University labs and robotics courses need a small indoor mobile robot base for teaching and research under ROS. Students should be able to bolt on their own equipment and trust its measured travel. It runs on hard floors and low carpet in dry rooms, crosses door sills, notices obstacles and drops ahead, and returns to its dock to charge.

It carries equipment that labs already own:

- A depth camera: bar 280 × 62 × 33 mm, 0.55 kg, 12 V 12 W. Its tilting foot hangs 33 mm below the bar. It has no mounting thread; two ST2.9 case screws sit 196 mm apart in its underside.
- A closed netbook, 280 × 203 mm, 1.3 kg, 19 V.
- A dock with two contacts 60 mm apart, 13 mm above the floor, giving 19 V at 3.16 A, and a 38 kHz infrared beacon.

Users need USB, a 25-pin port, and outlets of 5 V 1 A, 12 V 1.5 A, 12 V 5 A and 19 V 2 A. Their fittings use M4 screws on a 20 mm pitch.

| Need | Target or limit |
|---|---|
| Volume | 3,000 a year |
| Payload, centred on top, hard floor | 5 kg |
| Speed with payload | 0.6 m/s |
| Speed ramp in normal driving | 1 m/s² |
| Running time, base and camera | 3 hours |
| Mass without payload | 7.5 kg at most |
| Circle needed to turn on the spot | 420 mm at most |
| Height, to pass under desk rails | 460 mm at most |
| Door sill, forward, at driving speed | 10 mm |
| Travel measured in steps of | 0.1 mm or finer |
| Parts cost without camera and netbook | US$350 |

---

**What the loads come to**

I allow 6.3 kg for the robot, so with 5 kg on top the floor carries 11.3 kg, or 111 N. If the rollers take nothing, each of two wheels bears 55 N. Ramping at 1 m/s² takes 11.3 N, and rolling at an assumed 3% of the weight another 3.3 N. That is 7.3 N a wheel.

**Turning with little scrubbing**

Four driven wheels would be simple, but they turn by sliding sideways. At a friction of 0.7 and a lever of 100 mm, that takes 0.7 × 111 × 0.1 = 7.8 N·m, or about 0.6 N·m at each 70 mm wheel. I choose two driven wheels on a 230 mm track, with plain rollers ahead and behind. The rear roller touches the floor and the front one runs 1 mm clear. Neither swivels. In a turn the rear one slides sideways, but only under the small share of the weight that the wheels leave it.

The front roller lies 115 mm ahead of the axle. A payload with its middle 100 mm above the top plate is 508 mm up. Taken alone, it would tip at 9.81 × 115 / 508 = 2.2 m/s², twice the normal ramp.

**Keeping the wheels down on a sill**

When the front roller stands on a 10 mm sill, it lifts the axle line by 9 × 135 / 250 = 4.9 mm. Fixed wheels would hang in the air. Each wheel therefore sits on an arm that pivots 54 mm ahead of the axle and swings 21°, a drop of 19 mm. Normally the weight holds the arm against an upper stop.

The drop spring gives 0.44 N·m, or 8 N at the tyre. A stronger one would grip better on the sill, but forward drive also pushes the arm down and would lift the body off its stops. Runners beside each roller slope up to 13 mm above the floor and lead it onto the sill.

**Motor and gears in the arm**

The battery bay crosses the axle line and leaves about 56 mm to the wheel's inner face. A 38 mm motor with coaxial gearing and an encoder won't fit there. I put the motor ahead of and above the axle, beside the tyre, with a flat spur train outboard of the wheel. The gear case is the swing arm.

Four stages give (35/12)(34/14)(30/12)(42/15) = 49.58 to 1.

- **Rated:** the motor gives 5 mN·m at 8,800 rpm. At 0.95 a stage, the wheel gets 0.005 × 49.58 × 0.81 = 0.20 N·m at 177 rpm, which is 0.65 m/s.
- **Ramping:** 7.3 N × 0.035 m = 0.26 N·m, which the motor gives briefly. Its 3 A limit allows 0.63 N·m.
- **Last mesh:** 0.63 / 0.0168 = 37.5 N on the tooth. Over 6.5 mm of face and a form factor of 0.3, that is 24 MPa.

Acetal and nylon wheels alternate, so no moulded gear runs on its own material. Only the motor pinion is hobbed brass. The case halves are glass-filled nylon, and the steel output shaft runs in two sintered bushes.

**Measuring travel**

A 26-pole magnet read by two Hall latches gives 52 counts a turn. On the wheel, that would be 4.2 mm a count. On the motor's tail it gives 52 × 49.58 = 2,578 counts a wheel turn, or 0.085 mm.

**Three hours of energy**

The camera takes 12.5 W through its converter, the boards 1 W and the motors an estimated 6.5 W. Three hours need 60 Wh. Four 18650 cells hold about 33 Wh; eight, as 14.8 V 4.4 Ah, hold 65 Wh. The pack lies low in a bay open to the underside.

A diode keeps the battery off the 19 V outlet. Away from the dock, the netbook runs on its own battery.

**A bumper that knows where it was hit**

A rigid bar carried on two switches would pass every collision through them. Instead, an arc plate carries the cover and swivels 1.2° on an acetal slider, which moves back 4 mm against two springs. One switch reads the slide and two read the tails.

At full stroke the arc plate lands on six buttresses of the pan, so a hard hit bypasses slider and switch. Three infrared range sensors look down at the floor ahead, and three receivers behind lenses find the dock.

**Decks for other people's equipment**

Three plates carry M4 holes on the 20 mm grid. In 6 mm acrylic, an upper plate weighs 0.076 m² × 6 mm × 1,190 kg/m³ = 0.54 kg. Aluminium 3 mm thick would weigh 0.62 kg, cost more and conduct under students' circuits. The cost aim decides for acrylic, laser-cut without tooling.

With 49 N at mid-span between posts 266 mm apart, the moment is 3,260 N·mm. Counting only the 120 mm strip between the posts, less six holes, the stress is 3,260 / (93 × 6² / 6) = 5.8 MPa, before the concentration at the holes.

The plates keep within radius 170 mm. The bumper's band, at 176.5 mm, can make its whole stroke before a wall reaches them.

A short end 220 mm wide would leave only 4.1 mm of acrylic outside the nearest side-post holes, and a crack there could drop the load. The upper plates' short end is therefore 240 mm wide, which leaves 9.4 mm, twice the hole's width. The bottom plate's sides follow the same line.

On the top plate, the camera would need 33 mm under its bar for the foot, and would reach at least 408 + 33 + 33 = 474 mm. It goes on the middle plate instead, with its lenses 295 mm up. A stud on each post replaces a case screw and runs in that screw's thread. The netbook lies on hook-and-loop tape on the bottom plate.

The posts are turned from 12 mm aluminium bar. Steel would add 0.8 kg.

**Making 3,000 a year**

The pan, shell, panel, wheel housings and bumper are moulded ABS. A folded steel tray of the pan's size would weigh 0.7 kg at 1 mm, before any brackets. The moulded pan has a 2.5 mm floor and includes the seats for its modules. That asks for draft, ribs of 1.4 mm and cored bosses.

Gear cases, housings and covers need left and right moulds. Gears, bushes, hubs and tyres serve both sides. Motors, switches, sensors, pack, connectors and pins are bought.

**Leads, assembly and service**

Plug-in looms run from one main board, with slack at the arms, bumper and lid. Each kind of lead has its own plug, except that the two 19 V inlets share one and are wired alike.

Wheel modules are built and closed on the bench, then screwed into the pan. The bumper module is lowered on from above, and ramps in its tails squeeze the side springs. Boards, lid, battery, doors and decks follow. The pack comes out from below after four screws.

**Check against the brief**

- **Payload 5 kg:** to be tested. The top plate's 5.8 MPa leaves out creep and the concentration at the holes, so it doesn't yet show that the plate bears the load. Both must be worked out against a long-term limit for laser-cut acrylic. Nor have I worked out the shell under the posts or the arms' stops. The load test must prove these, and also the acrylic round the side-post holes, where a crack could drop the load.
- **Speed 0.6 m/s:** met on hard floor, 0.65 m/s at rated torque. Carpet is to be tested.
- **Ramp 1 m/s²:** met, 0.26 N·m against 0.63. At full motor torque without payload, about 5 m/s², the arms would leave their stops, so the controller holds the ramp to 1 m/s².
- **Running time:** 65 / 20 = 3.2 hours; to be tested, as the motor power is an estimate and the camera is cut off at 13.2 V, before the pack is empty.
- **Mass:** met, 6.3 kg.
- **Turning circle:** met, 377 mm. The camera's rear corners set it, and they stand outside the bumper.
- **Height:** met, 410 mm.
- **Sill 10 mm:** to be tested. From rest with the payload, a wheel may need 55 N × 24.5 mm = 1.3 N·m, more than the motor gives, so it needs a run-up. At 0.6 m/s, v²/2g is 18 mm, but a rigid wheel keeps only 25/35 of its speed at the edge, which leaves 9 mm. Whether the motor adds the rest must be worked out; if not, it needs larger tyres or a stronger motor, as a higher gear ratio would cost the speed.
- **Travel steps:** met, 0.085 mm. On reversing, play in the last mesh alone hides 0.136 × 35 / 16.8 = 0.28 mm, which the software must allow for. Accuracy over a measured run is to be tested.
- **Dock, outlets and ports:** provided, but the 19 V outlet is dead away from the dock or charger. Does the buyer accept that? Feeding its 38 W from the pack would take a step-up converter and cut the running time to about 65 / 58 = 1.1 hours. Docking is to be tested. With the other three outlets fully loaded, the pack gives (83 + 7.5) / 13.2 = 6.9 A before converter losses, too near its 7 A fuse, so fuse and pack rating need working out.
- **Volume:** served by moulds for the plastic parts and shared left and right pieces.
- **Cost:** not costed; the parts list must be priced before release. Laser-cut acrylic, shared parts and bought motors serve it.

Weak spots remain:

- The need to notice drops ahead is missed at driving speed. The floor sensor looks only 41 mm ahead of the front roller. At 1 m/s² the robot stops in that distance from 0.28 m/s at most, so speed must be limited near stairs, but the robot can't tell where they are. From its top speed of 0.7 m/s it needs 0.7² / 2 = 0.25 m, so longer-range sensors must watch the floor at least that far ahead of the roller, plus the distance run before braking starts; their place and cost have to be worked out.
- Obstacles ahead are noticed only by touch, up to the bumper's top at 84 mm. For higher ones, such as chair rungs, use of the camera or a further sensor must be settled.
- Nothing senses a collision behind.
- The side rocker is the only hard cut-off. A stop button within easy reach must be added.
- Overlapping lips are the gear cases' only seal.
- The camera's screw wells must be checked on a sample.

The model that follows still has the short-sighted floor sensors and lacks the stop button. Both hold up its release, and the buyer must answer on the 19 V outlet before it.

design.py (build123d, millimetres) builds the pieces and their assembly, and ends with product, the parts list, where each made piece names the folder of its shop programs. Its other words: bodies: what moves as one, the first standing still; joins: how the copies of a body hold; joints: a tree, each at 0 in the pose drawn; stops: copies that meet at the end of a range; couples: gears, screws, belts and cables; followers: pushed along until they touch; rolls: how it runs on the floor; springs: their two ends; cables: drawn only; order: each copy with the way it comes from, and how far; show: about six seconds of the product at work; along: threaded on before the wire is fixed; bends: pressed aside as the other moves; carries: the load of its use; yearly: how many are made in a year; spec: the ratings, loads, sizes and flows of such a product; drives: what moves each axis; tools: tool points with their payload. Part 1 of 4:

FILE: design.py
"""The robot drives toward -y, its left side is +x, and the origin lies on the floor midway between the wheels."""

from functools import cache
from math import acos, atan2, cos, degrees, dist, pi, radians, sin, tan

from build123d import *


# ---------------------------------------------------------------- moulding practice and fasteners
WALL, THIN, RIB = 2.5, 2, 1.4
DRAFT, FINE = 1, 0.6  # degrees on walls; on ribs, bosses and deep pockets
PILOT_L, CLEAR_L, BOSS_L = 2.3, 3.2, 6.5  # for 2.9 thread-forming screws
PILOT_S, CLEAR_S, BOSS_S = 1.75, 2.5, 5  # for 2.2 thread-forming screws
PILOT_DEPTH = 9
PCB = 1.6

# ---------------------------------------------------------------- stack
DECK = 92
PLATE_T, PLATE_HOLE = 6, 4.5
POST_D, POST_THREAD, POST_DRILL, POST_TAP_DRILL, POST_CHAMFER = 12, 12, 16, 3.3, 0.5
POST_POINT = POST_TAP_DRILL / 2 / tan(radians(59))
BOTTOM_POST, MIDDLE_POST, LONG_POST, CAMERA_POST = 39, 53, 206, 82
BOTTOM_Z = DECK + BOTTOM_POST
MIDDLE_Z = BOTTOM_Z + PLATE_T + MIDDLE_POST
TOP_Z = MIDDLE_Z + PLATE_T + LONG_POST
PLATE_CORNERS = [(120, -116, 14), (178, 10, 70), (80, 180, 0)]  # x, y and radius of one half; the sides pass the side posts' holes by twice a hole's width
PLATE_R, PLATE_BLEND = 170, 40  # the long end is an arc about the robot's axis, which stays inside the bumper at its full stroke
BOTTOM_PLATE_REAR = 105  # clipped to uncover the sockets
BOTTOM_POSTS = [(82, -120), (120, -55), (120, 55)]
SIDE_POSTS = [(133, -60), (133, 60)]
CAMERA_POSTS = [(98, 104)]
SPARE_HOLES = [(98, -97)]
GRID_PITCH, GRID, GRID_Y = 20, (7, 9), 30  # holes for the user's own fittings: columns and rows, and how far their middle lies toward a plate's long end

# ---------------------------------------------------------------- camera and netbook
CAMERA_W, CAMERA_D, CAMERA_H, CAMERA_Y = 280, 62, 33, 115
CAMERA_Z = MIDDLE_Z + PLATE_T + CAMERA_POST
CAMERA_EYES = [(-65, 17), (-13, 13), (12, 13)]  # projector, colour camera, infrared camera
CAMERA_LAMP, EYE_Z, TILT_Z, TILT = -39, 17, 4, 27
CAMERA_FACE_RIM, SEAM = 2, 0.8  # the seams round the bar's glossy face and over the foot's sole
# The Kinect's two outer case screws come out, and a stud on each post takes their place: it fills the screw's well and runs in the thread that the screw left.
WELL_D, WELL_L, WELL_FLOOR, WELL_BOSS = 6.2, 10, 1.5, 10  # the well, its floor, and the depth of the boss behind it; check on a sample
STUD_SHANK, STUD_SHANK_L, STUD_RELIEF = 6, WELL_L - 0.2, 1.6  # the post's face bears on the shell before the shank meets the floor
STUD_ENDS = [(4, 0.7, 9, 3), (2.9, 1.06, 10, 2)]  # M4 for the post, ST2.9 like the case screw: diameter, pitch, length, diameter of the relief
FOOT_W, FOOT_D, FOOT_DROP, NECK_D = 86, 72, 37, 15
NETBOOK_L, NETBOOK_Y, NETBOOK_FEET = 280, 3, 4
NETBOOK_PLAN = [(-84, 12), (119, 24)]  # x and corner radius of hinge side and front edge; all four corners lie inside the bumper's circle
TAPE_AT, TAPE_W, TAPE_L = [-10, 60], 20, 140  # hook-and-loop tape under the netbook
NETBOOK_SIDE = [(-50, NETBOOK_FEET), (98, NETBOOK_FEET), (119, 18), (115, 26.5), (-76, 39), (-83, 24), (-72, 11)]
NETBOOK_SLOPE, NETBOOK_SHIELD, NETBOOK_BOARD = 4, (-40, 10, 18, 20), (-50, 19, 13, 27)
NETBOOK_USB, NETBOOK_PLUG_L = [47, 82], 14  # along the hinge side
NETBOOK_JACK, JACK_TURN, JACK_ARM, JACK_REACH = (-58, 26), 200, 20, 5.5  # the angled power plug in the near side
NETBOOK_HINGE, NETBOOK_CARD, NETBOOK_BEVEL = (-72, 32), (90, 14.5), (12.5, 2)  # x and z; the bevel's upper edge: z and slope
NETBOOK_VENTS = [(15.5, 6), (8.2, 3)]  # z and height of the two rows
NETBOOK_PORTS = [(-38, 21, 17, 8), (-10, 20, 15, 5), (9, 18.5, 13, 6)]  # VGA, HDMI, USB: x, z, width, height

# ---------------------------------------------------------------- pan and top shell
FLOOR = 14
FLOOR_TOP = FLOOR + WALL
PAN_FLAT, PAN_R, PAN_BEVEL, PAN_TOP = 152, 166, 21, 34
DECK_R, DECK_RIM = 160, 85
SHOULDER, SKIRT_R, SKIRT_LOW, SKIRT_Y = 84, 168.6, 22, 10
PILLARS, PILLAR_TOP = [(84, -100), (82, 10), (122, 80), (45, 138)], 78
INSERT_D, INSERT_L = 5, 8
SWITCH_ANGLE, ROCKER_Z, JACK_Z = 158, 68, 48  # on the right flank
BATTERY_Y, BATTERY_L, BATTERY_W, BATTERY_H = -25, 70, 76, 38
BATTERY_BAY, SPARE_BAY = (BATTERY_Y, BATTERY_W + 1.2, [-22, 22]), (64, 39.2, [0])  # y, width, and the door's screws along each end
BAYS, BAY_L, BAY_TOP, BAY_VENT_PITCH = [BATTERY_BAY, SPARE_BAY], 92, 55, 17
DOOR_L, DOOR_LAP, DOOR_SCREW, DOOR_EAR = 98, 3.9, 55, 14
BAY_SHELF, BAY_SOCKET_X, BAY_SOCKET, BAY_SOCKET_PITCH = 42, -41.5, (5.3, 9.9), 3  # Micro-Fit 3.0, three ways
ROLLERS, ROLLER_D, ROLLER_W, ROLLER_PIN, ROLLER_PIN_L = [-115, 135], 34, 18, 3, 28
ROLLER_LIFTS = [1, 0]  # the front roller runs clear of the floor, so that the wheels carry the weight
HOOD_Z, HOOD_T, HOOD_SCREW, HOOD_SPIGOT = 22, 3, 21.5, 2.5
RAMP_L, RAMP_START, RAMP_END, RAMP_LOW = 35.5, 13, 10, 3.3  # runners beside each roller lift it onto a 12 mm sill
CLIFF_ANGLES, CLIFF_R, CLIFF_Z = [-52, 0, 52], 156, 25  # the lenses' height lies within the sensor's 20 to 150
CLIFF_L, CLIFF_W, CLIFF_H, CLIFF_PLUG, CLIFF_WALL, CLIFF_HOOK = 27, 10.8, 12, 3.7, 3, 6  # Sharp GP2Y0A51SK0F, its seat and hooks
CONTACT_AT, CONTACT_Z, CONTACT_W, CONTACT_T, CONTACT_BEND = (30, -126), 16.5, 10, 0.5, 0.75  # its screw, and its flange's underside
CONTACT_LEG, CONTACT_STEP, CONTACT_TOE, CONTACT_PAD = 5.5, -6, -20, -3.5  # y of the three uprights, from the screw; the pad's underside, from the flange's
BLADE_W, BLADE_L, BLADE_ROOT, BLADE_DETENT, RECEPTACLE_L = 4.8, 6.4, 4, (1.4, 3.2), 15  # quick-connect tab 4.8 x 0.5 of IEC 61210; its detent hole, and that hole's distance from the tip
CONTACT_LINE = [(CONTACT_LEG, BLADE_ROOT + BLADE_L), (CONTACT_LEG, CONTACT_T / 2), (CONTACT_STEP, CONTACT_T / 2),
                (CONTACT_STEP, CONTACT_PAD + CONTACT_T / 2), (CONTACT_TOE, CONTACT_PAD + CONTACT_T / 2), (CONTACT_TOE, 1.5)]

# ---------------------------------------------------------------- socket panel
PANEL_W, PANEL_FRONT, PANEL_R, PANEL_KNEE, PANEL_TOP, PANEL_SLOPE = 236, 72, 156, 102, 113, 33
PANEL_SCREWS = [(100, 88), (64, 129)]
PANEL_BOARD_Z, PANEL_BOARD_SCREWS = 100, [(-72, 94), (72, 94), (-47, 134), (47, 134), (13, 108)]
SOCKET_Y, USB_X, DSUB_X = 114, -66, 48
# Each rail has its own kind of header, so that no plug fits another voltage. x; width, depth, height; columns, rows, pitch
OUTLETS = {
    "netbook": (-46, (9.6, 9.6, 12.8), (2, 2, 4.2)),  # 19 V: Mini-Fit Jr., two by two
    "power": (-30, (5.4, 9.6, 12.8), (1, 2, 4.2)),  # 12 V 5 A: Mini-Fit Jr., two in a column
    "camera": (-15, (7.2, 6.9, 9.9), (1, 2, 3)),  # 12 V: Micro-Fit 3.0, two in a column
    "accessory": (1, (9.7, 4, 9.9), (2, 1, 3)),  # 5 V: Micro-Fit 3.0, two in a row
}
PLUG_H, CATCH_H, CATCH_DROP, LATCH_T, LATCH_BITE, LATCH_ROOM = 8, 1.4, 3.5, 1.1, 0.8, 4.6  # the plugs' thumb latches, and the room in which they swing
USB_WINDOW, DSUB_WINDOW = (14.6, 13.6), (56, 16.5)  # they pass the USB socket's lips, and a DB-25 ribbon plug or side-entry hood
KEY_Y, KEYS, LAMPS, KEY_D, LAMP_D, KEY_STRIP_L = 133, [-4, 11, 26], [-31, -24, -17], 9, 3, 76
USB_LEGS, DSUB_POSTS = 12.04, 47.04
PANEL_PLUG_Y, PANEL_POWER_X, PANEL_RIBBON_X = 92, -24, 28

# ---------------------------------------------------------------- wheel modules, inside
TRACK, TYRE_D, TYRE_W, TYRE_BORE, RIM_D, RIM_KEY, SPOKES, TREADS = 230, 70, 21, 59, 60, 1.2, 6, 24
AXLE_Z = TYRE_D / 2
# A gear case is drawn about its axle: x aft, y up, z outward from the motor's face.
CASE_X, CASE_SPLIT, CASE_H, CASE_LIP = 127, 12, 20, 1.2
MOTOR_AT, PIVOT_AT, HOOK_AT = (-44, 26), (-54, 0), (-27, 37.3)
CASE_SCREWS = [(-19, 25.5), (-39, -3), (21.5, 0)]
CASE_R_MOTOR, CASE_R_AXLE, CASE_R_SCREW = 13.5, 20.5, 4
PIVOT_D, PIVOT_BORE, PIVOT_L, PIVOT_X, PIVOT_TUBE, TUBE_END = 4, 4.1, 45, 103, 8.5, -20.5
DROP = 21  # degrees of swing, 19 mm at the tyre
MOTOR_D, MOTOR_L, MOTOR_BOSS, MOTOR_SHAFT, MOTOR_PITCH, MOTOR_TAGS, TAG_HOLE = 28, 38, 10, 2.3, 16, 22, 2
MOTOR_TURN = 68  # the motor's screws stand clear of the first wheel
PINION_BORE, CAP_GRIP, CAP_TAIL, CAP_BARB, MOTOR_VENT = 2.28, 3, -11.5, 0.35, (1, 3.2)
ENCODER_GAP = 2  # a nylon washer keeps the encoder board's copper off the motor's can
STAGES = [(0.5, 12, 35, 0.3), (0.5, 14, 34, 0.2), (0.8, 12, 30, 0.3), (0.8, 15, 42, 0.2)]  # module, pinion, wheel, shift: 49.58 to 1
# Teeth and pins run in 2 g of PTFE-filled synthetic grease a case, which gives 0.95 a stage.
PINION_Z = [(3.5, 7.7), (7.5, 11.8), (11.8, 16.8), (4.3, 12.3)]
WHEEL_Z = [(4.5, 7.5), (8, 11.5), (12.3, 16.3), (4.5, 11)]
GEAR_PINS, GEAR_PIN_L, GEAR_PLAY, BACKLASH, END_PLAY = [2, 2, 3], 18, 0.12, 0.12, 0.2
SHAFT_D, SHAFT_TIP, SHAFT_COLLAR, SHAFT_FLAT, SHAFT_THREAD, SHAFT_DRILL, SHAFT_PLAY = 6, 4, 8, 2.2, 9, 12, 0.04
SHAFT_Z = [-17, -4.5, 3.1, 4.3, 14.9, 20]  # wheel end, end of its flats, collar from and to, shoulder, tip
INNER_BUSH, OUTER_BUSH = (SHAFT_D, 9, 12, 6), (SHAFT_TIP, 7, 10, 5)  # bore, outside, flange, length
BUSH_FLANGE, OUTER_SEAT = 1, 16
HOUSING_PLAN = [(100, -72), (124, -72), (150.5, -61.5), (150.5, 40), (100, 40)]
HOUSING_ROOF = [(-80, 20), (-80, 64), (-62, 79), (16, 79), (48, 58), (48, 20)]
HOUSING_Z, HOUSING_IN, HOUSING_OUT, COVER_OUT, COVER_T = 26, 100, 150.5, 152, 3.5
MODULE_SCREWS, COVER_SCREWS = [(95, -8), (108, -77), (136, 45)], [(95, -66), (138, -72), (118, 45)]
COVER_RIBS = [((101.8, -68), (101.8, 39), 5.5), ((149.7, -44), (149.7, 39), 3)]  # ends and depth
EAR_R, GUSSET_H, STOP_WEBS, ROOF_RIB, GATE_PAD = 5.5, 16, (-4, 5), 4, (122, 0.5)
ANCHOR_AT, ANCHOR_Z, ANCHOR_T, ANCHOR_R, SPRING_D, SPRING_WINDOW = (138, 33.5), 63, 2.4, 2.8, 7.5, (7.5, 37.4)
EYE_R, EYE_HOLE = 3.1, 2.4  # the drop spring hooks into a hole in the arm's eye, and one in the housing's tongue
# Omron D2HW-C, from its mounting holes: free at 7.2, switched at 6.4 +-0.2, home at 5.1. Every stop leaves it midway in that overtravel.
SWITCH_T, SWITCH_PITCH, SWITCH_POST, BUTTON_TIP, BUTTON_TRAVEL, SWITCH_PRESS = 5.3, 13, (3, 1.5), 7.2, 2.1, 1.5
DROP_SWITCH_X, LOBE_L, LOBE_R = 115, 6.6, 1.5  # the switch closes at about 14 mm of drop

# ---------------------------------------------------------------- bumper
BUMPER_R, BUMPER_TOP, BUMPER_LOW, BUMPER_FLANGE, BUMPER_END = 174.5, 84, 22, 156, 2
BAND_R, BAND_LOW, BAND_TOP = 176.5, 38.5, 53.5
HUMP_W, HUMP_H, HUMP_Y = 52, 3, -168.5  # the low, lens-shaped hump over the nose
WINDOW_ANGLES, WINDOW_Z, WINDOW_D, WINDOW_DEPTH = [-53, 0, 53], 78.5, 5.5, 3.5
SLOT_ANGLES, SLOT_Z, SLOT_W, SLOT_H = [-59, 0, 59], 61.5, 5.5, 14
# The works behind the cover
ARC_R, ARC_T, ARC_LOW, ARC_Z, ARC_TOP, TAIL_X, TAIL_END = 168, 3.8, 36, 59, 68, 164, 0
PEG_ANGLES, PEG_R, PEG_Z = [-74, -42, -8, 8, 42, 74], 164.5, 68
SKID_ANGLES, SKID_R, SKID_GAP = [-37, -19, 19, 37], 162, 1
DOCK_R, DOCK_Z, DOCK_SCREW = 161, 69.5, 9
BUMP_Y, TRAY_Z, SLIDE, SWIVEL = -135, 44, 4, 1.2
SIDE_SWITCH_Y, SIDE_SWITCH_Z, SIDE_SPRING_Y, SIDE_SPRING_Z, SIDE_SPRING_D, SIDE_SPRING_WIRE, SPIGOT_L = -17, 36, -32.5, 53, 6, 0.5, 8
LAND_X, LAND_Y, SPRING_RAMP = 162, (-46, -25), (4.9, 12, 9)  # the flat on which a side spring's end slides; the ramp under it: depth, height, width
BUTTRESSES = [(20, -128, 18), (44, -145, 34), (84, -104, 30)]  # they take a collision from the arc plate into the pan: x, and y and z of the rear end
BUTTRESS_T, BUTTRESS_TOP, SIDE_STOPS, SIDE_STOP_TOP = 2.6, 50, [-1.5, -6.5], 43
# Tray, slider, plunger and cap are drawn about the bumper's pivot, from the tray's underside.
TRAY_PLAN, TRAY_H, TRAY_SCREWS = [(46, -15), (54, -6), (54, 49)], 12, [(44, -7), (45, 41)]
SLIDER_PLAN, SLIDER_MID, SLIDER_HALF = [(34, -11), (34, 31), (25, 31), (25, 5), (14, 5), (14, 27)], 8, 5.5
SLIDER_TOP = SLIDER_MID + SLIDER_HALF
RAIL_W, RAIL_T, GUIDE_AT, GUIDE_L, GUIDE_SCREW, GUIDE_FLANGE, GUIDE_PLAY = 2.5, 3, (44.5, 15), 36, 10, 4, 0.15
CAP_Z, CAP_SCREWS, POST_PIVOT, CAP_NOSE, TONGUE_HEEL = 22, [(-18.5, -1), (0, 0), (18.5, -1)], 7, 15, 11.5
POCKET_W, POCKET_Y, PLUNGER_W, PLUNGER_Y, NOSE_Z, NOSE_END = 8.4, (11, 25), 7.8, 22, 9.9, 33.5
CENTRE_SWITCH_Y, RETURN_X, RETURN_D, PLUNGER_SPRING_D = 41.7, 29.5, 7, 5
WIRE_D, WIRE_BEND, WIRE_U, WIRE_TIP_ANGLES = 1, 2.5, (13, 13, -6), (13.5, 17)

# ---------------------------------------------------------------- main board
MAIN_W, MAIN_L, MAIN_Y, MAIN_Z, MAIN_SCREW = 140, 120, -18, 63, (63, 53)
MAIN_PLUGS = {
    "dock right": (-46, -53), "cliff right": (-33, -53), "bump centre": (-20, -53), "dock centre": (-7, -53),
    "cliff centre": (7, -53), "contacts": (20, -53), "cliff left": (33, -53), "dock left": (46, -53),
    "drop left": (64, -41), "wheel left": (64, -24), "bump left": (64, -4),
    "drop right": (-64, -41), "wheel right": (-64, -24), "bump right": (-64, -4),
    "battery": (-63, 20), "power switch": (-63, 37), "jack": (-52, 53), "panel power": (-30, 52), "panel ribbon": (PANEL_RIBBON_X, 52),
}
BEEPER_AT = (56, 20)
ENCODER_PLUG, DOCK_PLUG = 19.5, 4


# ================================================================ geometry and sketch helpers
FLIP = Rot(180, 0, 0)


def both(points):
    """Points of the left side, followed by their twins on the right."""
    return [*points, *((-p[0], *p[1:]) for p in points)]


def symmetric(half):
    """A closed outline from its left half."""
    return [*half, *((-p[0], *p[1:]) for p in reversed(half))]


def polar(r, angle, centre=(0, 0)):
    return centre[0] + r * cos(radians(angle)), centre[1] + r * sin(radians(angle))


def bearing(a, b):
    return degrees(atan2(b[1] - a[1], b[0] - a[0]))


def ahead(angle, r, z=0):
    """A place on the front arc, so many degrees left of the nose; its -y looks outward."""
    return Rot(0, 0, angle) * Pos(0, -r, z)


def down(points, z):
    """Places on the level z, upright: a screw there is driven from above."""
    return [Pos(x, y, z) for x, y in points]


def up(points, z):
    """Places on the level z, upside down."""
    return [Pos(x, y, z) * FLIP for x, y in points]


def lean(height, draft=FINE):
    return abs(height) * tan(radians(draft))


def plan(points, radius=0):
    """A polygon; a point's third number, or else radius, rounds its corner."""
    corners = [p[:2] for p in points]
    turning = sum(a[0] * b[1] - b[0] * a[1] for a, b in zip(corners, corners[1:] + corners[:1]))
    with BuildSketch() as sketch:
        Polygon(*(corners if turning > 0 else corners[::-1]), align=None)
        for p in points:
            if r := p[2] if len(p) > 2 else radius:
                fillet(sketch.vertices().sort_by_distance((*p[:2], 0))[0], r)
    return sketch.sketch


def rect(x0, x1, y0, y1, radius=0):
    return plan([(x0, y0), (x1, y0), (x1, y1), (x0, y1)], radius)


def oblong(width, length, radius=0):
    return rect(-width / 2, width / 2, -length / 2, length / 2, radius)


def disc(d):
    with BuildSketch() as sketch:
        Circle(d / 2)
    return sketch.sketch


def tangent(a, b):
    """Direction of the outer normal of the line that touches circles a and b, going round anticlockwise."""
    return bearing(a[0], b[0]) - degrees(acos((a[1] - b[1]) / dist(a[0], b[0])))


def belt(circles, grow=0):
    """The outline of a belt round circles (centre, radius), which are listed anticlockwise."""
    normals = [tangent(a, b) for a, b in zip(circles, circles[1:] + circles[:1])]
    with BuildSketch() as sketch:
        with BuildLine():
            for k, (centre, r) in enumerate(circles):
                start, sweep_angle = normals[k - 1], (normals[k] - normals[k - 1]) % 360
                ThreePointArc(*(polar(r + grow, start + sweep_angle * f, centre) for f in (0, 0.5, 1)))
                next_centre, next_r = circles[(k + 1) % len(circles)]
                Line(polar(r + grow, normals[k], centre), polar(next_r + grow, normals[k], next_centre))
        make_face()
    return sketch.sketch


def flatted(d, low, high):
    """A circle cut back to flats at y = low and y = high."""
    with BuildSketch() as sketch:
        Circle(d / 2)
        add(rect(-d, d, low, high), mode=Mode.INTERSECT)
    return sketch.sketch


def teeth(module, count, shift):
    """A spur gear with 20 degree involute teeth; one tooth points along x."""
    alpha, pitch = radians(20), module * count / 2
    base, tip, root = pitch * cos(alpha), pitch + module * (1 + shift), pitch - module * (1.25 - shift)
    involute = lambda r: tan(acos(base / r)) - acos(base / r)
    thickness = module * (pi / 2 + 2 * shift * tan(alpha)) - BACKLASH * module / 2 - 0.02
    half = lambda r: degrees(thickness / (2 * pitch) + involute(pitch) - involute(max(r, base)))
    flank = [max(base, root), (max(base, root) + tip) / 2, tip]
    edges = []
    for angle in (k * 360 / count for k in range(count)):
        for side in (-1, 1):
            edges.append(Edge.make_three_point_arc(*(polar(r, angle + side * half(r)) for r in flank)))
            if root < base:
                edges.append(Edge.make_line(*(polar(r, angle + side * half(r)) for r in (root, base))))
        edges.append(Edge.make_three_point_arc(*(polar(tip, angle + side * half(tip)) for side in (-1, 0, 1))))
        edges.append(Edge.make_three_point_arc(*(polar(root, angle + a) for a in (half(root), 180 / count, 360 / count - half(root)))))
    with BuildSketch() as sketch:
        make_face(edges)
    return sketch.sketch


# ================================================================ features, added to the part being built at its current locations
def block(sketch, root, tip, draft=DRAFT, mode=Mode.ADD):
    """Extrudes a plan from the level root to the level tip; it narrows on the way."""
    with BuildPart(mode=Mode.PRIVATE) as prism:
        extrude(sketch, amount=abs(tip - root), dir=(0, 0, 1), taper=draft)
    add((prism.part if tip > root else prism.part.mirror(Plane.XY)).moved(Pos(0, 0, root)), mode=mode)


def pocket(sketch, mouth, floor, draft=DRAFT):
    block(sketch, mouth, floor, draft, Mode.SUBTRACT)


def boss(d, root, tip, draft=FINE, mode=Mode.ADD):
    """A round boss, d across at its tip."""
    base, height = Plane((0, 0, root), z_dir=(0, 0, 1 if tip > root else -1)), abs(tip - root)
    add(Solid.make_cone(d / 2 + lean(height, draft), d / 2, height, base) if draft else Solid.make_cylinder(d / 2, height, base), mode=mode)


def bore(d, mouth, floor, draft=0):
    boss(d, mouth, floor, draft, Mode.SUBTRACT)


def lead_in(d, mouth, way, size=0.3):
    """Chamfers the mouth of a hole that runs up (1) or down (-1) from it."""
    bore(d, mouth, mouth + way * size, 45)


def screw_boss(root, tip, d=BOSS_L, pilot=PILOT_L, depth=None):
    """A boss for a thread-forming screw, cored down to its root unless a depth is given."""
    way = 1 if tip > root else -1
    depth = depth or abs(tip - root)
    boss(d, root, tip)
    bore(pilot + lean(min(depth, 8)) - 2 * lean(depth), tip, tip - way * depth, FINE)
    lead_in(pilot, tip, -way)


def strip(a, b, t, short=0):
    return rect(short, dist(a, b) - short, -t / 2, t / 2).moved(Pos(*a) * Rot(0, 0, bearing(a, b))).face()


def rib(a, b, root, tip, t=RIB):
    block(strip(a, b, t), root, tip, FINE)


def fin(a, b, side_view, t=RIB):
    """A rib from a to b, cut to a side view of (distance from a, z) whose first point lies at its root."""
    root, way = side_view[0][1], Vector(*b) - Vector(*a)
    with BuildPart(mode=Mode.PRIVATE) as web:
        block(strip(a, b, t, -1), root, max((z for _, z in side_view), key=lambda z: abs(z - root)), FINE)
        extrude(Plane(a, x_dir=way, z_dir=way.cross(Vector(0, 0, 1))) * plan(side_view), amount=t, both=True, mode=Mode.INTERSECT)
    add(web.part)


def switch_seats(face, depth):
    """Two holes, of which either takes a switch's locating post or its screw."""
    with GridLocations(SWITCH_PITCH, 0, 2, 1):
        bore(PILOT_L - lean(depth), face, face - depth, FINE)
        bore(SWITCH_POST[0] + 0.05, face, face - SWITCH_POST[1] - 0.2)


def ribs(lines, root, tip):
    """Ribs from boss to boss; each ends in the boss's wall."""
    block([strip(a, b, RIB, 2.4) for a, b in lines], root, tip, FINE)


def pairs(lines):
    """Lines of the left side, followed by their twins on the right."""
    return [*lines, *(((-a[0], a[1]), (-b[0], b[1])) for a, b in lines)]


def turned(points, mode=Mode.ADD):
    """Revolves an outline of (radius, z) about z."""
    add(revolve(plan(points).moved(Plane.XZ.location), Axis.Z, mode=Mode.PRIVATE), mode=mode)


def mirrored(piece, about):
    with BuildPart() as twin:
        mirror(piece, about)
    return twin.part


# ================================================================ stack
def post_holes(length):
    """Tapped M4 from both ends."""
    for end, way in ((0, 1), (length, -1)):
        profile = [(0, 0), (2, 0), (2, POST_THREAD), (POST_TAP_DRILL / 2, POST_THREAD), (POST_TAP_DRILL / 2, POST_DRILL), (0, POST_DRILL + POST_POINT)]
        turned([(r, end + way * z) for r, z in profile], Mode.SUBTRACT)


def post(length):
    with BuildPart() as part:
        Cylinder(POST_D / 2, length, align=(Align.CENTER, Align.CENTER, Align.MIN))
        chamfer(part.edges().filter_by(GeomType.CIRCLE), POST_CHAMFER)
        post_holes(length)
    return part.part


def make_bottom_post():
    return post(BOTTOM_POST)


def make_middle_post():
    return post(MIDDLE_POST)


def make_long_post():
    return post(LONG_POST)


def make_camera_post():
    return post(CAMERA_POST)


def make_camera_stud():
    """Screwed tight into a camera post, which is then its handle; z = 0 is the post's top."""
    ends = []
    for (d, pitch, length, relief), shoulder, way in zip(STUD_ENDS, (0, STUD_SHANK_L), (-1, 1)):
        lead = pitch / 2
        end = [(0, length), (d / 2 - lead, length), (d / 2, length - lead), (d / 2, STUD_RELIEF), (relief / 2, STUD_RELIEF), (relief / 2, 0), (STUD_SHANK / 2 - 0.3, 0), (STUD_SHANK / 2, -0.3)]
        ends += [(r, shoulder + way * z) for r, z in end][::-way]
    with BuildPart() as part:
        turned(ends)
    return part.part


def plate(corners, holes, grid_y):
    with BuildPart() as part:
        with BuildSketch():
            add(plan(symmetric(corners)))
            Circle(PLATE_R, mode=Mode.INTERSECT)
            fillet([v for v in vertices() if abs(dist((v.X, v.Y), (0, 0)) - PLATE_R) < 0.001], PLATE_BLEND)
            with Locations(*both(holes)):
                Circle(PLATE_HOLE / 2, mode=Mode.SUBTRACT)
            with Locations((0, grid_y)), GridLocations(GRID_PITCH, GRID_PITCH, *GRID):
                Circle(PLATE_HOLE / 2, mode=Mode.SUBTRACT)
        extrude(amount=PLATE_T)
    return part.part


def make_upper_plate():
    return plate(PLATE_CORNERS, SIDE_POSTS + CAMERA_POSTS + SPARE_HOLES, GRID_Y)


def make_bottom_plate():
    """The upper plates' outline turned end for end, with its rear edge cut back."""
    (x0, y0, r0), (x1, y1, r1), (x2, y2, r2) = PLATE_CORNERS
    rear = x1 + (x0 - x1) * (BOTTOM_PLATE_REAR + y1) / (y1 - y0)
    return plate([(x2, -y2, r2), (x1, -y1, r1), (rear, BOTTOM_PLATE_REAR, r0)], SIDE_POSTS + BOTTOM_POSTS, -GRID_Y)


# ================================================================ chassis pan
def pan_outside():
    return [(0, FLOOR), (PAN_FLAT, FLOOR), (PAN_R, PAN_BEVEL), (PAN_R + 0.2, PAN_TOP)]


def pan_room(top=PAN_TOP):
    return [(0, FLOOR_TOP), (PAN_FLAT - 0.6, FLOOR_TOP), (PAN_R - 2.3, PAN_BEVEL + 1.6), (PAN_R - 2.1, top), (0, top)]


def ear_places(ears):
    return both([(DOOR_SCREW, y) for y in ears])


def door_plan(width, ears, gap=0):
    with BuildSketch() as sketch:
        RectangleRounded(DOOR_L + 2 * gap, width + 2 * (DOOR_LAP + gap), 3 + gap)
        with Locations(*((0, y) for y in ears)):
            SlotOverall(2 * DOOR_SCREW + DOOR_EAR + 2 * gap, DOOR_EAR + 2 * gap)
    return sketch.sketch


def wheel_opening(side):
    return plan([(side * x, y) for x, y in ((102.5, -41), (125, -41), (125, -44), (148.5, -44), (148.5, 37.5), (102.5, 37.5))], 1)


def pedestal_places():
    """Hollow pedestals that carry the bumper tray and the main board: (points, top)."""
    tray = [(x, y + BUMP_Y) for x, y in both(TRAY_SCREWS)]
    board = both([(MAIN_SCREW[0], MAIN_Y + way * MAIN_SCREW[1]) for way in (-1, 1)])
    return [(tray, TRAY_Z), (board, MAIN_Z)]


def tail_stopped(y, z):
    """Where the inner face of the bumper's tail lies at the end of its swivel."""
    return (TAIL_X + lean(ARC_Z - z)) / cos(radians(SWIVEL)) - (y - BUMP_Y) * tan(radians(SWIVEL))


SIDE_SWITCH_X = tail_stopped(SIDE_SWITCH_Y, SIDE_SWITCH_Z + SWITCH_T / 2) + SWITCH_PRESS - BUTTON_TIP
SIDE_SWITCHES = [Pos(side * SIDE_SWITCH_X, SIDE_SWITCH_Y, SIDE_SWITCH_Z) * Rot(0, 0, -90 * side) for side in (1, -1)]
CLIFF_PLACES = [ahead(a, CLIFF_R) for a in CLIFF_ANGLES]
CLIFF_CATCH = CLIFF_Z + CLIFF_H + 0.05


def contact_seat():
    """A land under the floor backs a contact's pad; a plinth on the floor roofs its flange and carries its screw's boss."""
    roof, clear = CONTACT_Z + CONTACT_T + THIN, CONTACT_BEND + CONTACT_T / 2
    with BuildPart() as part:
        block(rect(-CONTACT_W / 2, CONTACT_W / 2, CONTACT_TOE + clear, CONTACT_STEP - clear), FLOOR_TOP, CONTACT_Z + CONTACT_PAD + CONTACT_T, 0)
        block(rect(-CONTACT_W / 2 - 2.3, CONTACT_W / 2 + 2.3, CONTACT_STEP - 2.5, CONTACT_LEG + 2.6, 2), FLOOR_TOP, roof, 0)
        boss(BOSS_L, roof, roof + PILOT_DEPTH + 0.7)
    return part.part


def bay_hollow(width, ears):
    """A bay's room, its door's recess and the holes for the door's inserts."""
    with BuildPart() as part:
        block(door_plan(width, ears, 0.3), FLOOR, FLOOR_TOP, 0)
        block(oblong(BAY_L, width, 2), FLOOR_TOP, BAY_TOP, FINE)
        pocket(rect(-BAY_L, -BATTERY_L / 2 - 0.5, -12, 12), BAY_TOP, BAY_SHELF)
        with Locations(*ear_places(ears)):
            boss(4, FLOOR_TOP, FLOOR_TOP + 7, 0)
    return part.part


def bay(width, ears):
    """A bay's walls, with vents in the roof and a sunken shelf for the battery's socket."""
    with BuildPart() as part:
        block(door_plan(width, ears, WALL), FLOOR_TOP, FLOOR_TOP + WALL, 0)
        block(oblong(BAY_L + 2 * THIN, width + 2 * THIN, 4), FLOOR_TOP, BAY_TOP + THIN, FINE)
        with Locations(*ear_places(ears)):
            boss(8, FLOOR_TOP, FLOOR_TOP + 8.5)
        pocket(rect(-BAY_L / 2 - 4, -BATTERY_L / 2 - 2.1, -10.4, 10.4), BAY_TOP + THIN, BAY_SHELF + THIN)
        with Locations((BAY_SOCKET_X, 0)):
            pocket(oblong(BAY_SOCKET[0] + 0.2, BAY_SOCKET[1] + 0.2), BAY_SHELF + THIN, BAY_SHELF, 0)
            pocket(rect(0, BAY_SOCKET[0] / 2 + CATCH_H + 0.1, -1, 1), BAY_SHELF + THIN, BAY_SHELF, 0)  # passes the socket's catch
        with Locations((4, 0)), GridLocations(8, BAY_VENT_PITCH, 9, int(width // BAY_VENT_PITCH)):
            pocket(oblong(2.5, 12), BAY_TOP, BAY_TOP + THIN, 0)
    return part.part


def pillar():
    """Carries the top shell in a locating cup; its screw goes up through it."""
    with BuildPart() as part:
        boss(10.6, FLOOR_TOP, PILLAR_TOP + 1.5)
        bore(CLEAR_L, PILLAR_TOP - WALL, PILLAR_TOP)
        bore(BOSS_L + 0.4, PILLAR_TOP + 1.5, PILLAR_TOP)
    return part.part


def stand(root, tip, d=BOSS_L, pilot=PILOT_L, depth=None):
    """A screw boss by itself, to be patterned."""
    with BuildPart() as part:
        screw_boss(root, tip, d, pilot, depth)
    return part.part


def pedestal(top):
    with BuildPart() as part:
        boss(9, FLOOR_TOP, top - PILOT_DEPTH)
        screw_boss(top - PILOT_DEPTH, top)
    return part.part


def roller_well(lift):
    rim = HOOD_Z + lift
    with BuildPart() as part:
        block(oblong(ROLLER_W + 6, ROLLER_D + 6), FLOOR_TOP, rim)
        block(oblong(2 * HOOD_SCREW - 5, 7), FLOOR_TOP, rim)
        with GridLocations(2 * HOOD_SCREW, 0, 2, 1):
            screw_boss(FLOOR_TOP, rim + HOOD_SPIGOT, 7.6)
        root, low, length = FLOOR + 1, RAMP_LOW + lift, RAMP_L + ROLLER_D / 2
        for side in (1, -1):
            x = side * (ROLLER_W / 2 + 2.4)
            fin((x, -RAMP_L), (x, ROLLER_D / 2), [(0, root), (0.1, RAMP_START), (RAMP_L - RAMP_END, low), (RAMP_L + 4, low), (length, root)], 2.4)
    return part.part


def cliff_well():
    """A seat with two hooks, into which a cliff sensor snaps from above."""
    end, top = CLIFF_L / 2, CLIFF_CATCH + 3
    with BuildPart() as part:
        block(rect(-end - 2.4, end + 2.4, CLIFF_R - PAN_R + 1.3, CLIFF_W / 2 + 2.4), FLOOR_TOP, CLIFF_Z + CLIFF_WALL)
        pocket(oblong(CLIFF_L + 0.4, CLIFF_W + 0.4), CLIFF_Z + CLIFF_WALL, CLIFF_Z)
        with PolarLocations(0, 2):
            block(rect(end - 0.6, end + 1.8, -CLIFF_HOOK / 2, CLIFF_HOOK / 2), CLIFF_Z + CLIFF_WALL, top, FINE)
        extrude(Plane.XZ * plan(symmetric([(end - 0.6, CLIFF_CATCH + 0.5), (end + 0.7, top)])), amount=CLIFF_HOOK, both=True, mode=Mode.SUBTRACT)  # lead-in
    return part.part


def buttresses():
    """Webs behind the nose, on which the arc plate lands at the end of its slide."""
    with BuildPart() as part:
        for x, end, low in both(BUTTRESSES):
            front = SLIDE - ARC_R * sin(acos(x / ARC_R)) - 3
            fin((x, front), (x, end), [(0, FLOOR_TOP), (0, BUTTRESS_TOP), (7, BUTTRESS_TOP), (10, TRAY_Z - 1), (end - front - 0.3, low), (end - front, FLOOR_TOP)], BUTTRESS_T)
        with Locations((0, SLIDE)):
            boss(2 * ARC_R, FLOOR, ARC_Z, FINE, Mode.INTERSECT)
    return part.part


def side_seat():
    """On the left rim: a side switch's two bosses, and beside them the stops for the bumper's tail, all webbed to the rim."""
    with BuildPart() as part:
        with Locations(SIDE_SWITCHES[0] * Pos(0, 0, -SIDE_SWITCH_Z)):
            with GridLocations(SWITCH_PITCH, 0, 2, 1):
                boss(6, FLOOR_TOP, SIDE_SWITCH_Z)
            switch_seats(SIDE_SWITCH_Z, PILOT_DEPTH)
        for y in SIDE_STOPS:
            block(rect(COVER_OUT + 0.6, tail_stopped(y + BUTTRESS_T / 2, FLOOR_TOP) - 0.02, y - BUTTRESS_T / 2, y + BUTTRESS_T / 2), FLOOR_TOP, SIDE_STOP_TOP, FINE)
        for y in (*SIDE_STOPS, SIDE_SWITCH_Y - SWITCH_PITCH / 2, SIDE_SWITCH_Y + SWITCH_PITCH / 2):
            rib((SIDE_SWITCH_X + 2, y), (PAN_R * cos(y / PAN_R) - 1, y), FLOOR_TOP, PAN_TOP - 0.5, THIN)
    return part.part


def pan_hollows():
    """All that is cored from the underside."""
    with BuildPart() as part:
        with Locations(*both(PILLARS)):
            boss(7, FLOOR, PILLAR_TOP - WALL)
        for points, top in pedestal_places():
            with Locations(*points):
                boss(5.4, FLOOR, top - PILOT_DEPTH - THIN)
        with Locations(*both([(SIDE_SWITCH_X, SIDE_SWITCH_Y)])), GridLocations(0, SWITCH_PITCH, 1, 2):
            boss(3, FLOOR, SIDE_SWITCH_Z - PILOT_DEPTH - THIN)
        add([Pos(0, y) * bay_hollow(width, ears) for y, width, ears in BAYS])
        with Locations(*both([CONTACT_AT])):  # the recess for a contact's flange and its screw's head, and the screw's pilot
            block(rect(-CONTACT_W / 2 - 0.3, CONTACT_W / 2 + 0.3, CONTACT_STEP - 0.5, CONTACT_LEG + 0.6), FLOOR, CONTACT_Z + CONTACT_T, 0)
            boss(PILOT_L - lean(PILOT_DEPTH), CONTACT_Z + CONTACT_T, CONTACT_Z + CONTACT_T + PILOT_DEPTH + 1)
        with Locations(*CLIFF_PLACES):  # the sensors' view, and the steel that forms their hooks
            block(oblong(CLIFF_L, CLIFF_W - 1.6), FLOOR, CLIFF_Z, FINE)
            block(oblong(CLIFF_L + 0.8, CLIFF_HOOK + 0.8), FLOOR, CLIFF_CATCH, FINE)
    return part.part


def pan_windows():
    """Openings for the wheels and rollers, and slots for the rollers' axles and for the contacts' toes and legs."""
    with BuildPart() as part:
        for side in (1, -1):
            block(wheel_opening(side), HOOD_Z, FLOOR, 0)
        for y, lift in zip(ROLLERS, ROLLER_LIFTS):
            with Locations((0, y)):
                block(oblong(ROLLER_W + 2, ROLLER_D + 2), HOOD_Z + lift, FLOOR, FINE)
                block(oblong(ROLLER_PIN_L + 0.6, ROLLER_PIN + 0.25), HOOD_Z + lift, (ROLLER_D - ROLLER_PIN) / 2 + lift, FINE)
        with Locations(*both([CONTACT_AT])):
            block(rect(-CONTACT_W / 2 - 0.3, CONTACT_W / 2 + 0.3, CONTACT_TOE - 0.6, CONTACT_TOE + 0.6), FLOOR_TOP, FLOOR, 0)
            block(rect(-CONTACT_W / 2 - 0.3, CONTACT_W / 2 + 0.3, CONTACT_LEG - 0.6, CONTACT_LEG + 0.6), CONTACT_Z + BLADE_ROOT, CONTACT_Z, 0)
    return part.part


@cache
def make_pan():
    """The chassis: a bevelled dish with two bays open to the underside, and a seat for every module."""
    p0, p1, p2, p3 = PILLARS
    with BuildPart() as rim_seats:  # these stand on the bevel
        with Locations(*CLIFF_PLACES):
            add(cliff_well())
        add([buttresses(), side_seat(), side_seat().mirror(Plane.YZ)])
        turned([(PAN_FLAT, FLOOR + 1), (PAN_R, PAN_BEVEL + 1), (PAN_R, FLOOR)], Mode.SUBTRACT)
    with BuildPart() as part:
        turned([*pan_outside(), *reversed(pan_room()[:-1])])
        ribs(pairs([(p0, p1), (p1, (p1[0], 120)), (p2, p3)]) + [((-p1[0], p1[1]), p1), ((-86, 98), (86, 98))], FLOOR_TOP, HOOD_Z - 0.5)
        ribs(pairs([[(x, y + BUMP_Y) for x, y in TRAY_SCREWS]]), FLOOR_TOP, TRAY_Z - PILOT_DEPTH - 3)
        add([rim_seats.part,
             *(place * shape for shape, places in (
                 (pillar(), down(both(PILLARS), 0)),
                 *((pedestal(top), down(points, 0)) for points, top in pedestal_places()),
                 *((bay(width, ears), [Pos(0, y)]) for y, width, ears in BAYS),
                 *((roller_well(lift), [Pos(0, y)]) for y, lift in zip(ROLLERS, ROLLER_LIFTS)),
                 (contact_seat(), down(both([CONTACT_AT]), 0)),
                 (stand(FLOOR_TOP, HOUSING_Z), down(both(MODULE_SCREWS), 0))) for place in places)])
        add([pan_hollows(), pan_windows()], mode=Mode.SUBTRACT)
    return part.part


def door(width, ears):
    with BuildPart() as part:
        extrude(door_plan(width, ears), amount=WALL)
        # two ribs locate a pack's ends, and two in the room under its rounded edges stiffen the door
        with GridLocations(BATTERY_L + 0.6 + RIB, 0, 2, 1):
            block(oblong(RIB, width - 1), WALL, WALL + 3, 0)
        with GridLocations(0, width - 1 - RIB, 1, 2):
            block(oblong(BATTERY_L + 0.6, RIB), WALL, WALL + 3, 0)
        with Locations(*up(ear_places(ears), 0)):
            CounterSinkHole(1.7, 3.4, counter_sink_angle=90)
    return part.part


@cache
def make_battery_door():
    return door(*BATTERY_BAY[1:])


@cache
def make_bay_door():
    return door(*SPARE_BAY[1:])


@cache
def make_roller():
    """A crowned rim on a web and hub, drawn along z."""
    half, r = ROLLER_W / 2, ROLLER_D / 2
    side = [(ROLLER_PIN / 2 + 0.06, 5), (ROLLER_PIN / 2 + 0.15, half + 0.6), (3.6, half + 0.6), (3.8, 1.2), (r - 2.6, 1.2), (r - 2.4, half), (r - 1.2, half), (r - 0.2, half - 1)]
    with BuildPart() as part:
        turned([*side, (r, 0), *((x, -z) for x, z in reversed(side))])
    return part.part


def hood_plan():
    with BuildSketch() as sketch:
        RectangleRounded(ROLLER_W + 9, ROLLER_D + 9, 2)
        SlotOverall(2 * HOOD_SCREW + 11, 11)
    return sketch.sketch


@cache
def make_roller_hood():
    """Closes a roller's well and holds its axle down; z = 0 is the well's rim."""
    axle = Plane.YZ.shift_origin((0, 0, ROLLER_D / 2 - HOOD_Z))
    with BuildPart() as dome:
        block(oblong(ROLLER_W + 6, ROLLER_D + 10), 0, 20)
        extrude(axle * disc(ROLLER_D + 7), amount=20, both=True, mode=Mode.INTERSECT)
    with BuildPart() as room:
        block(oblong(ROLLER_W + 2, ROLLER_D + 10), 0, 20)
        extrude(axle * disc(ROLLER_D + 3), amount=20, both=True, mode=Mode.INTERSECT)
    with BuildPart() as part:
        extrude(hood_plan(), amount=HOOD_T)
        block(belt([((-HOOD_SCREW, 0), 5.4), ((HOOD_SCREW, 0), 5.4)]), HOOD_T, HOOD_SPIGOT + WALL)  # ears
        add(dome.part)
        add(room.part, mode=Mode.SUBTRACT)
        with GridLocations(2 * HOOD_SCREW, 0, 2, 1):
            bore(8, 0, HOOD_SPIGOT)
            bore(CLEAR_L, HOOD_SPIGOT, HOOD_SPIGOT + WALL)
        with GridLocations(ROLLER_PIN_L - 3.6, 0, 2, 1):
            block(oblong(3.4, ROLLER_PIN - 0.2), 0, (ROLLER_D + ROLLER_PIN) / 2 - HOOD_Z + 0.05)
    return part.part


def blade_outline():
    """The contact's leg ends in a blade with a chamfered tip: (x, distance from the tip)."""
    return [(CONTACT_W / 2, BLADE_L), (BLADE_W / 2, BLADE_L), (BLADE_W / 2, 0.8), (BLADE_W / 2 - 0.8, 0)]


@cache
def make_contact():
    """A charging contact: its pad lies on a land, 1 below the pan; the screw only holds its flange, and the current leaves by its blade."""
    tip = BLADE_ROOT + BLADE_L
    with BuildPart() as part:
        with BuildSketch(Plane.YZ):
            with BuildLine() as line:
                FilletPolyline(*CONTACT_LINE, radius=CONTACT_BEND + CONTACT_T / 2)
            trace(line.line, CONTACT_T)
        extrude(amount=CONTACT_W / 2, both=True)
        bore(CLEAR_L, 0, CONTACT_T)
        with BuildSketch(Plane.XZ.offset(-CONTACT_LEG)):
            add([plan([(side * x, tip - back) for x, back in (*blade_outline(), (CONTACT_W / 2, 0))]) for side in (1, -1)])
            with Locations((0, tip - BLADE_DETENT[1])):
                Circle(BLADE_DETENT[0] / 2)
        extrude(amount=CONTACT_T, both=True, mode=Mode.SUBTRACT)
    return part.part


# ================================================================ top shell and socket panel
def end_wedge(y, top, way):
    """All that lies ahead of (-1) or behind (1) a drafted cut across the robot, which starts at y on the level top."""
    with BuildPart() as part:
        section = plan([(y + way * lean(10), top + 10), (y - way * lean(top), 0), (way * 250, 0), (way * 250, top + 10)])
        extrude(Plane.YZ * section, amount=250, both=True)
    return part.part


def skirt_room():
    return [(0, SKIRT_LOW), (SKIRT_R - 1.6, SKIRT_LOW), (SKIRT_R - 2.3, SHOULDER - 2.3, 1), (DECK_R - 2.4, SHOULDER - 2.3), (DECK_R - 2.5, DECK_RIM), (0, DECK_RIM)]


def switch_plane(z):
    """On the outside of the skirt, looking out."""
    return Plane((*polar(SKIRT_R, SWITCH_ANGLE), z), x_dir=polar(1, SWITCH_ANGLE + 90), z_dir=polar(1, SWITCH_ANGLE))


def switch_openings(reach=1):
    """Spot faces and holes for the rocker switch (19 x 12.7 cut-out) and the M8 charging jack."""
    with BuildPart() as part:
        with Locations(switch_plane(ROCKER_Z)):
            block(oblong(23, 17), reach, -0.3, 0)
            block(oblong(19.1, 12.8), 0, -3, 0)
        with Locations(switch_plane(JACK_Z)):
            boss(12, reach, 0, 0)
            boss(8.2, 0, -3, 0)
    return part.part


def ribbon_window():
    return rect(-52, 56, PANEL_PLUG_Y - 7, PANEL_PLUG_Y + 6, 2)

@cache
def make_top_shell():
    """The deck, with a rim that overlaps the bumper in front and a skirt round the rear half."""
    under, rib_low = DECK - WALL, DECK - WALL - 5
    (p0, p1, p2, p3), (b0, b1, b2) = PILLARS, BOTTOM_POSTS
    with BuildPart() as part:
        turned([(0, DECK_RIM), (DECK_R, DECK_RIM), (DECK_R, SHOULDER), (SKIRT_R, SHOULDER, 3), (SKIRT_R + 0.7, SKIRT_LOW), (0, SKIRT_LOW)])
        turned(skirt_room(), Mode.SUBTRACT)
        add(end_wedge(SKIRT_Y, DECK_RIM, -1), mode=Mode.SUBTRACT)
        turned([(0, DECK), (DECK_R - 0.4, DECK, 3), (DECK_R, DECK_RIM), (DECK_R - 2.5, DECK_RIM), (DECK_R - 2.8, under, 1), (0, under)])
        ribs(pairs([(b0, p0), (p0, b1), (b1, b2), (b2, p2), (p0, p1), (p1, (p1[0], b2[1] + 16))]) + [((-x, y), (x, y)) for x, y in (b0, b1, p1, b2, p3)], under, rib_low)
        with Locations(*both(PILLARS)):
            screw_boss(under, PILLAR_TOP)
        with Locations(*both(BOTTOM_POSTS)):
            boss(10, under, DECK - INSERT_L - 2.5)
            bore(INSERT_D, DECK, DECK - INSERT_L - 1)
        with Locations(*both(PANEL_SCREWS)):
            bore(CLEAR_L, under, DECK)
        pocket(ribbon_window(), under, DECK, 0)
        with Locations(BEEPER_AT), HexLocations(2, 3, 3):
            bore(2.5, under, DECK)
        add(switch_openings(), mode=Mode.SUBTRACT)
    return part.part


def panel_body(wall=0):
    with BuildPart() as part:
        with BuildSketch() as foot:
            Circle(PANEL_R - wall)
            add(rect(-PANEL_W / 2 + wall, PANEL_W / 2 - wall, PANEL_FRONT + wall, 200), mode=Mode.INTERSECT)
            fillet(foot.vertices(), 11 - wall)
        knee, top = PANEL_KNEE - wall * tan(radians(PANEL_SLOPE / 2)), PANEL_TOP - wall
        extrude(amount=knee - DECK, taper=2)
        extrude(part.faces().sort_by(Axis.Z)[-1], amount=top - knee, taper=PANEL_SLOPE)
    return part.part.moved(Pos(0, 0, DECK))


@cache
def make_panel():
    """The raised rear cover, with windows for the sockets, keys and lamps."""
    under = PANEL_TOP - WALL
    with BuildPart() as part:
        add(panel_body())
        add(panel_body(WALL), mode=Mode.SUBTRACT)
        with Locations(*both(PANEL_SCREWS)):
            screw_boss(under + 0.5, DECK)
        with Locations(*PANEL_BOARD_SCREWS):
            screw_boss(under, PANEL_BOARD_Z)
        for x, (width, depth, _), _ in OUTLETS.values():
            with Locations((x, SOCKET_Y)):
                pocket(rect(-width / 2 - 0.8, width / 2 + 0.8, -depth / 2 - 0.8, depth / 2 + LATCH_ROOM), under, PANEL_TOP, 0)
        with Locations((USB_X, SOCKET_Y)):
            pocket(oblong(*USB_WINDOW), under, PANEL_TOP, 0)
        with Locations((DSUB_X, SOCKET_Y)):
            pocket(oblong(*DSUB_WINDOW, 1), under, PANEL_TOP, 0)
        for places, d in ((KEYS, KEY_D), (LAMPS, LAMP_D)):
            with Locations(*((x, KEY_Y) for x in places)):
                bore(d + 0.3, under, PANEL_TOP)
    return part.part


KEY_STRIP_H = PANEL_TOP - WALL - PANEL_BOARD_Z


@cache
def make_key_strip():
    """Three touch keys and three light guides on one clear strip, trapped between board and panel."""
    under = KEY_STRIP_H - THIN
    with BuildPart() as part:
        block(oblong(KEY_STRIP_L, 12, 1), KEY_STRIP_H, under, 0)
        with GridLocations(KEY_STRIP_L - 4, 0, 2, 1):
            block(oblong(1.8, 8), under, 0)
        with Locations(*((x, 0) for x in KEYS)):
            boss(KEY_D, KEY_STRIP_H, KEY_STRIP_H + WALL, 0)
            bore(6.2, under, KEY_STRIP_H + 1)
        with Locations(*((x, 0) for x in LAMPS)):
            boss(LAMP_D, KEY_STRIP_H, KEY_STRIP_H + WALL, 0)
            boss(LAMP_D / 2, KEY_STRIP_H + WALL, KEY_STRIP_H + WALL + 1.5, 25)  # the tips stand proud, to be seen from behind under the netbook
            boss(LAMP_D, under, 2, DRAFT)
    return part.part


# ================================================================ gear train
def centre_distance(stage):
    module, pinion, wheel, _ = STAGES[stage]
    return module * (pinion + wheel) / 2


def gear_centres():
    """Motor, the three cluster pins, axle."""
    third = polar(centre_distance(3), 168)
    second = polar(centre_distance(2), 160, third)
    a, b, c = centre_distance(0), centre_distance(1), dist(MOTOR_AT, second)
    first = polar(b, bearing(second, MOTOR_AT) - degrees(acos((b * b + c * c - a * a) / (2 * b * c))), second)
    return [MOTOR_AT, first, second, third, (0, 0)]


def gear_angles(centres):
    """How each shaft is turned so that all teeth mesh, worked back from the axle."""
    angles = [0]
    for stage in (3, 2, 1, 0):
        _, pinion, wheel, _ = STAGES[stage]
        line = bearing(centres[stage + 1], centres[stage])
        phase = (line - angles[0]) * wheel / 360
        angles.insert(0, line + 180 - (0.5 - phase) % 1 * 360 / pinion)
    return angles


def cluster_span(k):
    levels = (*WHEEL_Z[k], *PINION_Z[k + 1])
    return min(levels), max(levels)


@cache
def make_pinion():
    module, count, _, shift = STAGES[0]
    with BuildPart() as part:
        extrude(teeth(module, count, shift), amount=PINION_Z[0][1] - PINION_Z[0][0])
        Hole(PINION_BORE / 2)
    return part.part


def cluster(k):
    """The wheel of one stage and the pinion of the next, in one moulding."""
    (module, _, wheel, shift), (next_module, pinion, _, next_shift) = STAGES[k], STAGES[k + 1]
    low, high = WHEEL_Z[k]
    start, end = PINION_Z[k + 1]
    with BuildPart() as part:
        block(teeth(module, wheel, -shift), low, high, 0)
        block(teeth(next_module, pinion, next_shift), min(start, high), end, 0)
        if high - low > 3:  # a wide wheel is cored to a web
            face, way = (low, 1) if start > low else (high, -1)
            rim = module * wheel / 2 - 2.5 * module - 1
            turned([(3.2, face), (rim, face), (rim - 0.3, face + way * 1.2), (3.5, face + way * 1.2)], Mode.SUBTRACT)
        bore(GEAR_PINS[k] + GEAR_PLAY, *cluster_span(k))
    return part.part


@cache
def make_first_cluster():
    return cluster(0)


@cache
def make_second_cluster():
    return cluster(1)


@cache
def make_third_cluster():
    return cluster(2)


def shaft_socket(play=0.02):
    return flatted(SHAFT_D + 2 * play, -SHAFT_FLAT - play, SHAFT_FLAT + play)


@cache
def make_output_gear():
    module, _, wheel, shift = STAGES[3]
    low, high = WHEEL_Z[3]
    with BuildPart() as part:
        block(teeth(module, wheel, -shift), low, high, 0)
        for face, way in ((low, 1), (high, -1)):
            turned([(5.2, face), (13.6, face), (13.4, face + way * 2), (5.4, face + way * 2)], Mode.SUBTRACT)
        boss(10, high, SHAFT_Z[4] - 0.1, DRAFT)
        pocket(shaft_socket(), low, SHAFT_Z[4], 0)
    return part.part


@cache
def make_output_shaft():
    """Trapped between its bushes by collar and shoulder; one pair of flats takes the gear, the other drives the wheel."""
    end, flat_end, collar, collar_end, shoulder, tip = SHAFT_Z
    r, r_tip, r_collar, c = (SHAFT_D - SHAFT_PLAY) / 2, (SHAFT_TIP - SHAFT_PLAY) / 2, SHAFT_COLLAR / 2, 0.3
    with BuildPart() as part:
        turned([(0, end), (r - c, end), (r, end + c), (r, collar), (r_collar, collar), (r_collar, collar_end), (r, collar_end),
                (r, shoulder), (r_tip, shoulder), (r_tip, tip - c), (r_tip - c, tip), (0, tip)])
        for start, stop in ((end, flat_end), (collar_end, shoulder)):
            with PolarLocations(0, 2):
                pocket(rect(-r, r, SHAFT_FLAT, r), start, stop, 0)
        bore(3, end, end + SHAFT_THREAD)
        turned([(0, end), (1.25, end), (1.25, end + SHAFT_DRILL), (0, end + SHAFT_DRILL + 0.75)], Mode.SUBTRACT)
    return part.part


def bush_flat(outside):
    return outside / 2 + 0.5


def bush_flange(outside, flange):
    return flatted(flange, -bush_flat(outside), flange)


def bush(inside, outside, flange, length):
    """An oil-filled bush; its flange stands on z = 0, with a flat that a lug of the case keeps from turning."""
    with BuildPart() as part:
        block(bush_flange(outside, flange), 0, BUSH_FLANGE, 0)
        boss(outside, 0, BUSH_FLANGE - length, 0)
        chamfer(part.edges().sort_by(Axis.Z)[0], 0.3)
        Hole(inside / 2)
    return part.part


def make_inner_bush():
    return bush(*INNER_BUSH)


def make_outer_bush():
    return bush(*OUTER_BUSH)


# ================================================================ swing arm
def case_circles():
    top, low, rear = CASE_SCREWS
    return [((0, 0), CASE_R_AXLE), (rear, CASE_R_SCREW), ((0, 0), CASE_R_AXLE), (MOTOR_AT, CASE_R_MOTOR), (low, CASE_R_SCREW)]


def motor_screws():
    return [polar(MOTOR_PITCH / 2, MOTOR_TURN + angle, MOTOR_AT) for angle in (0, 180)]
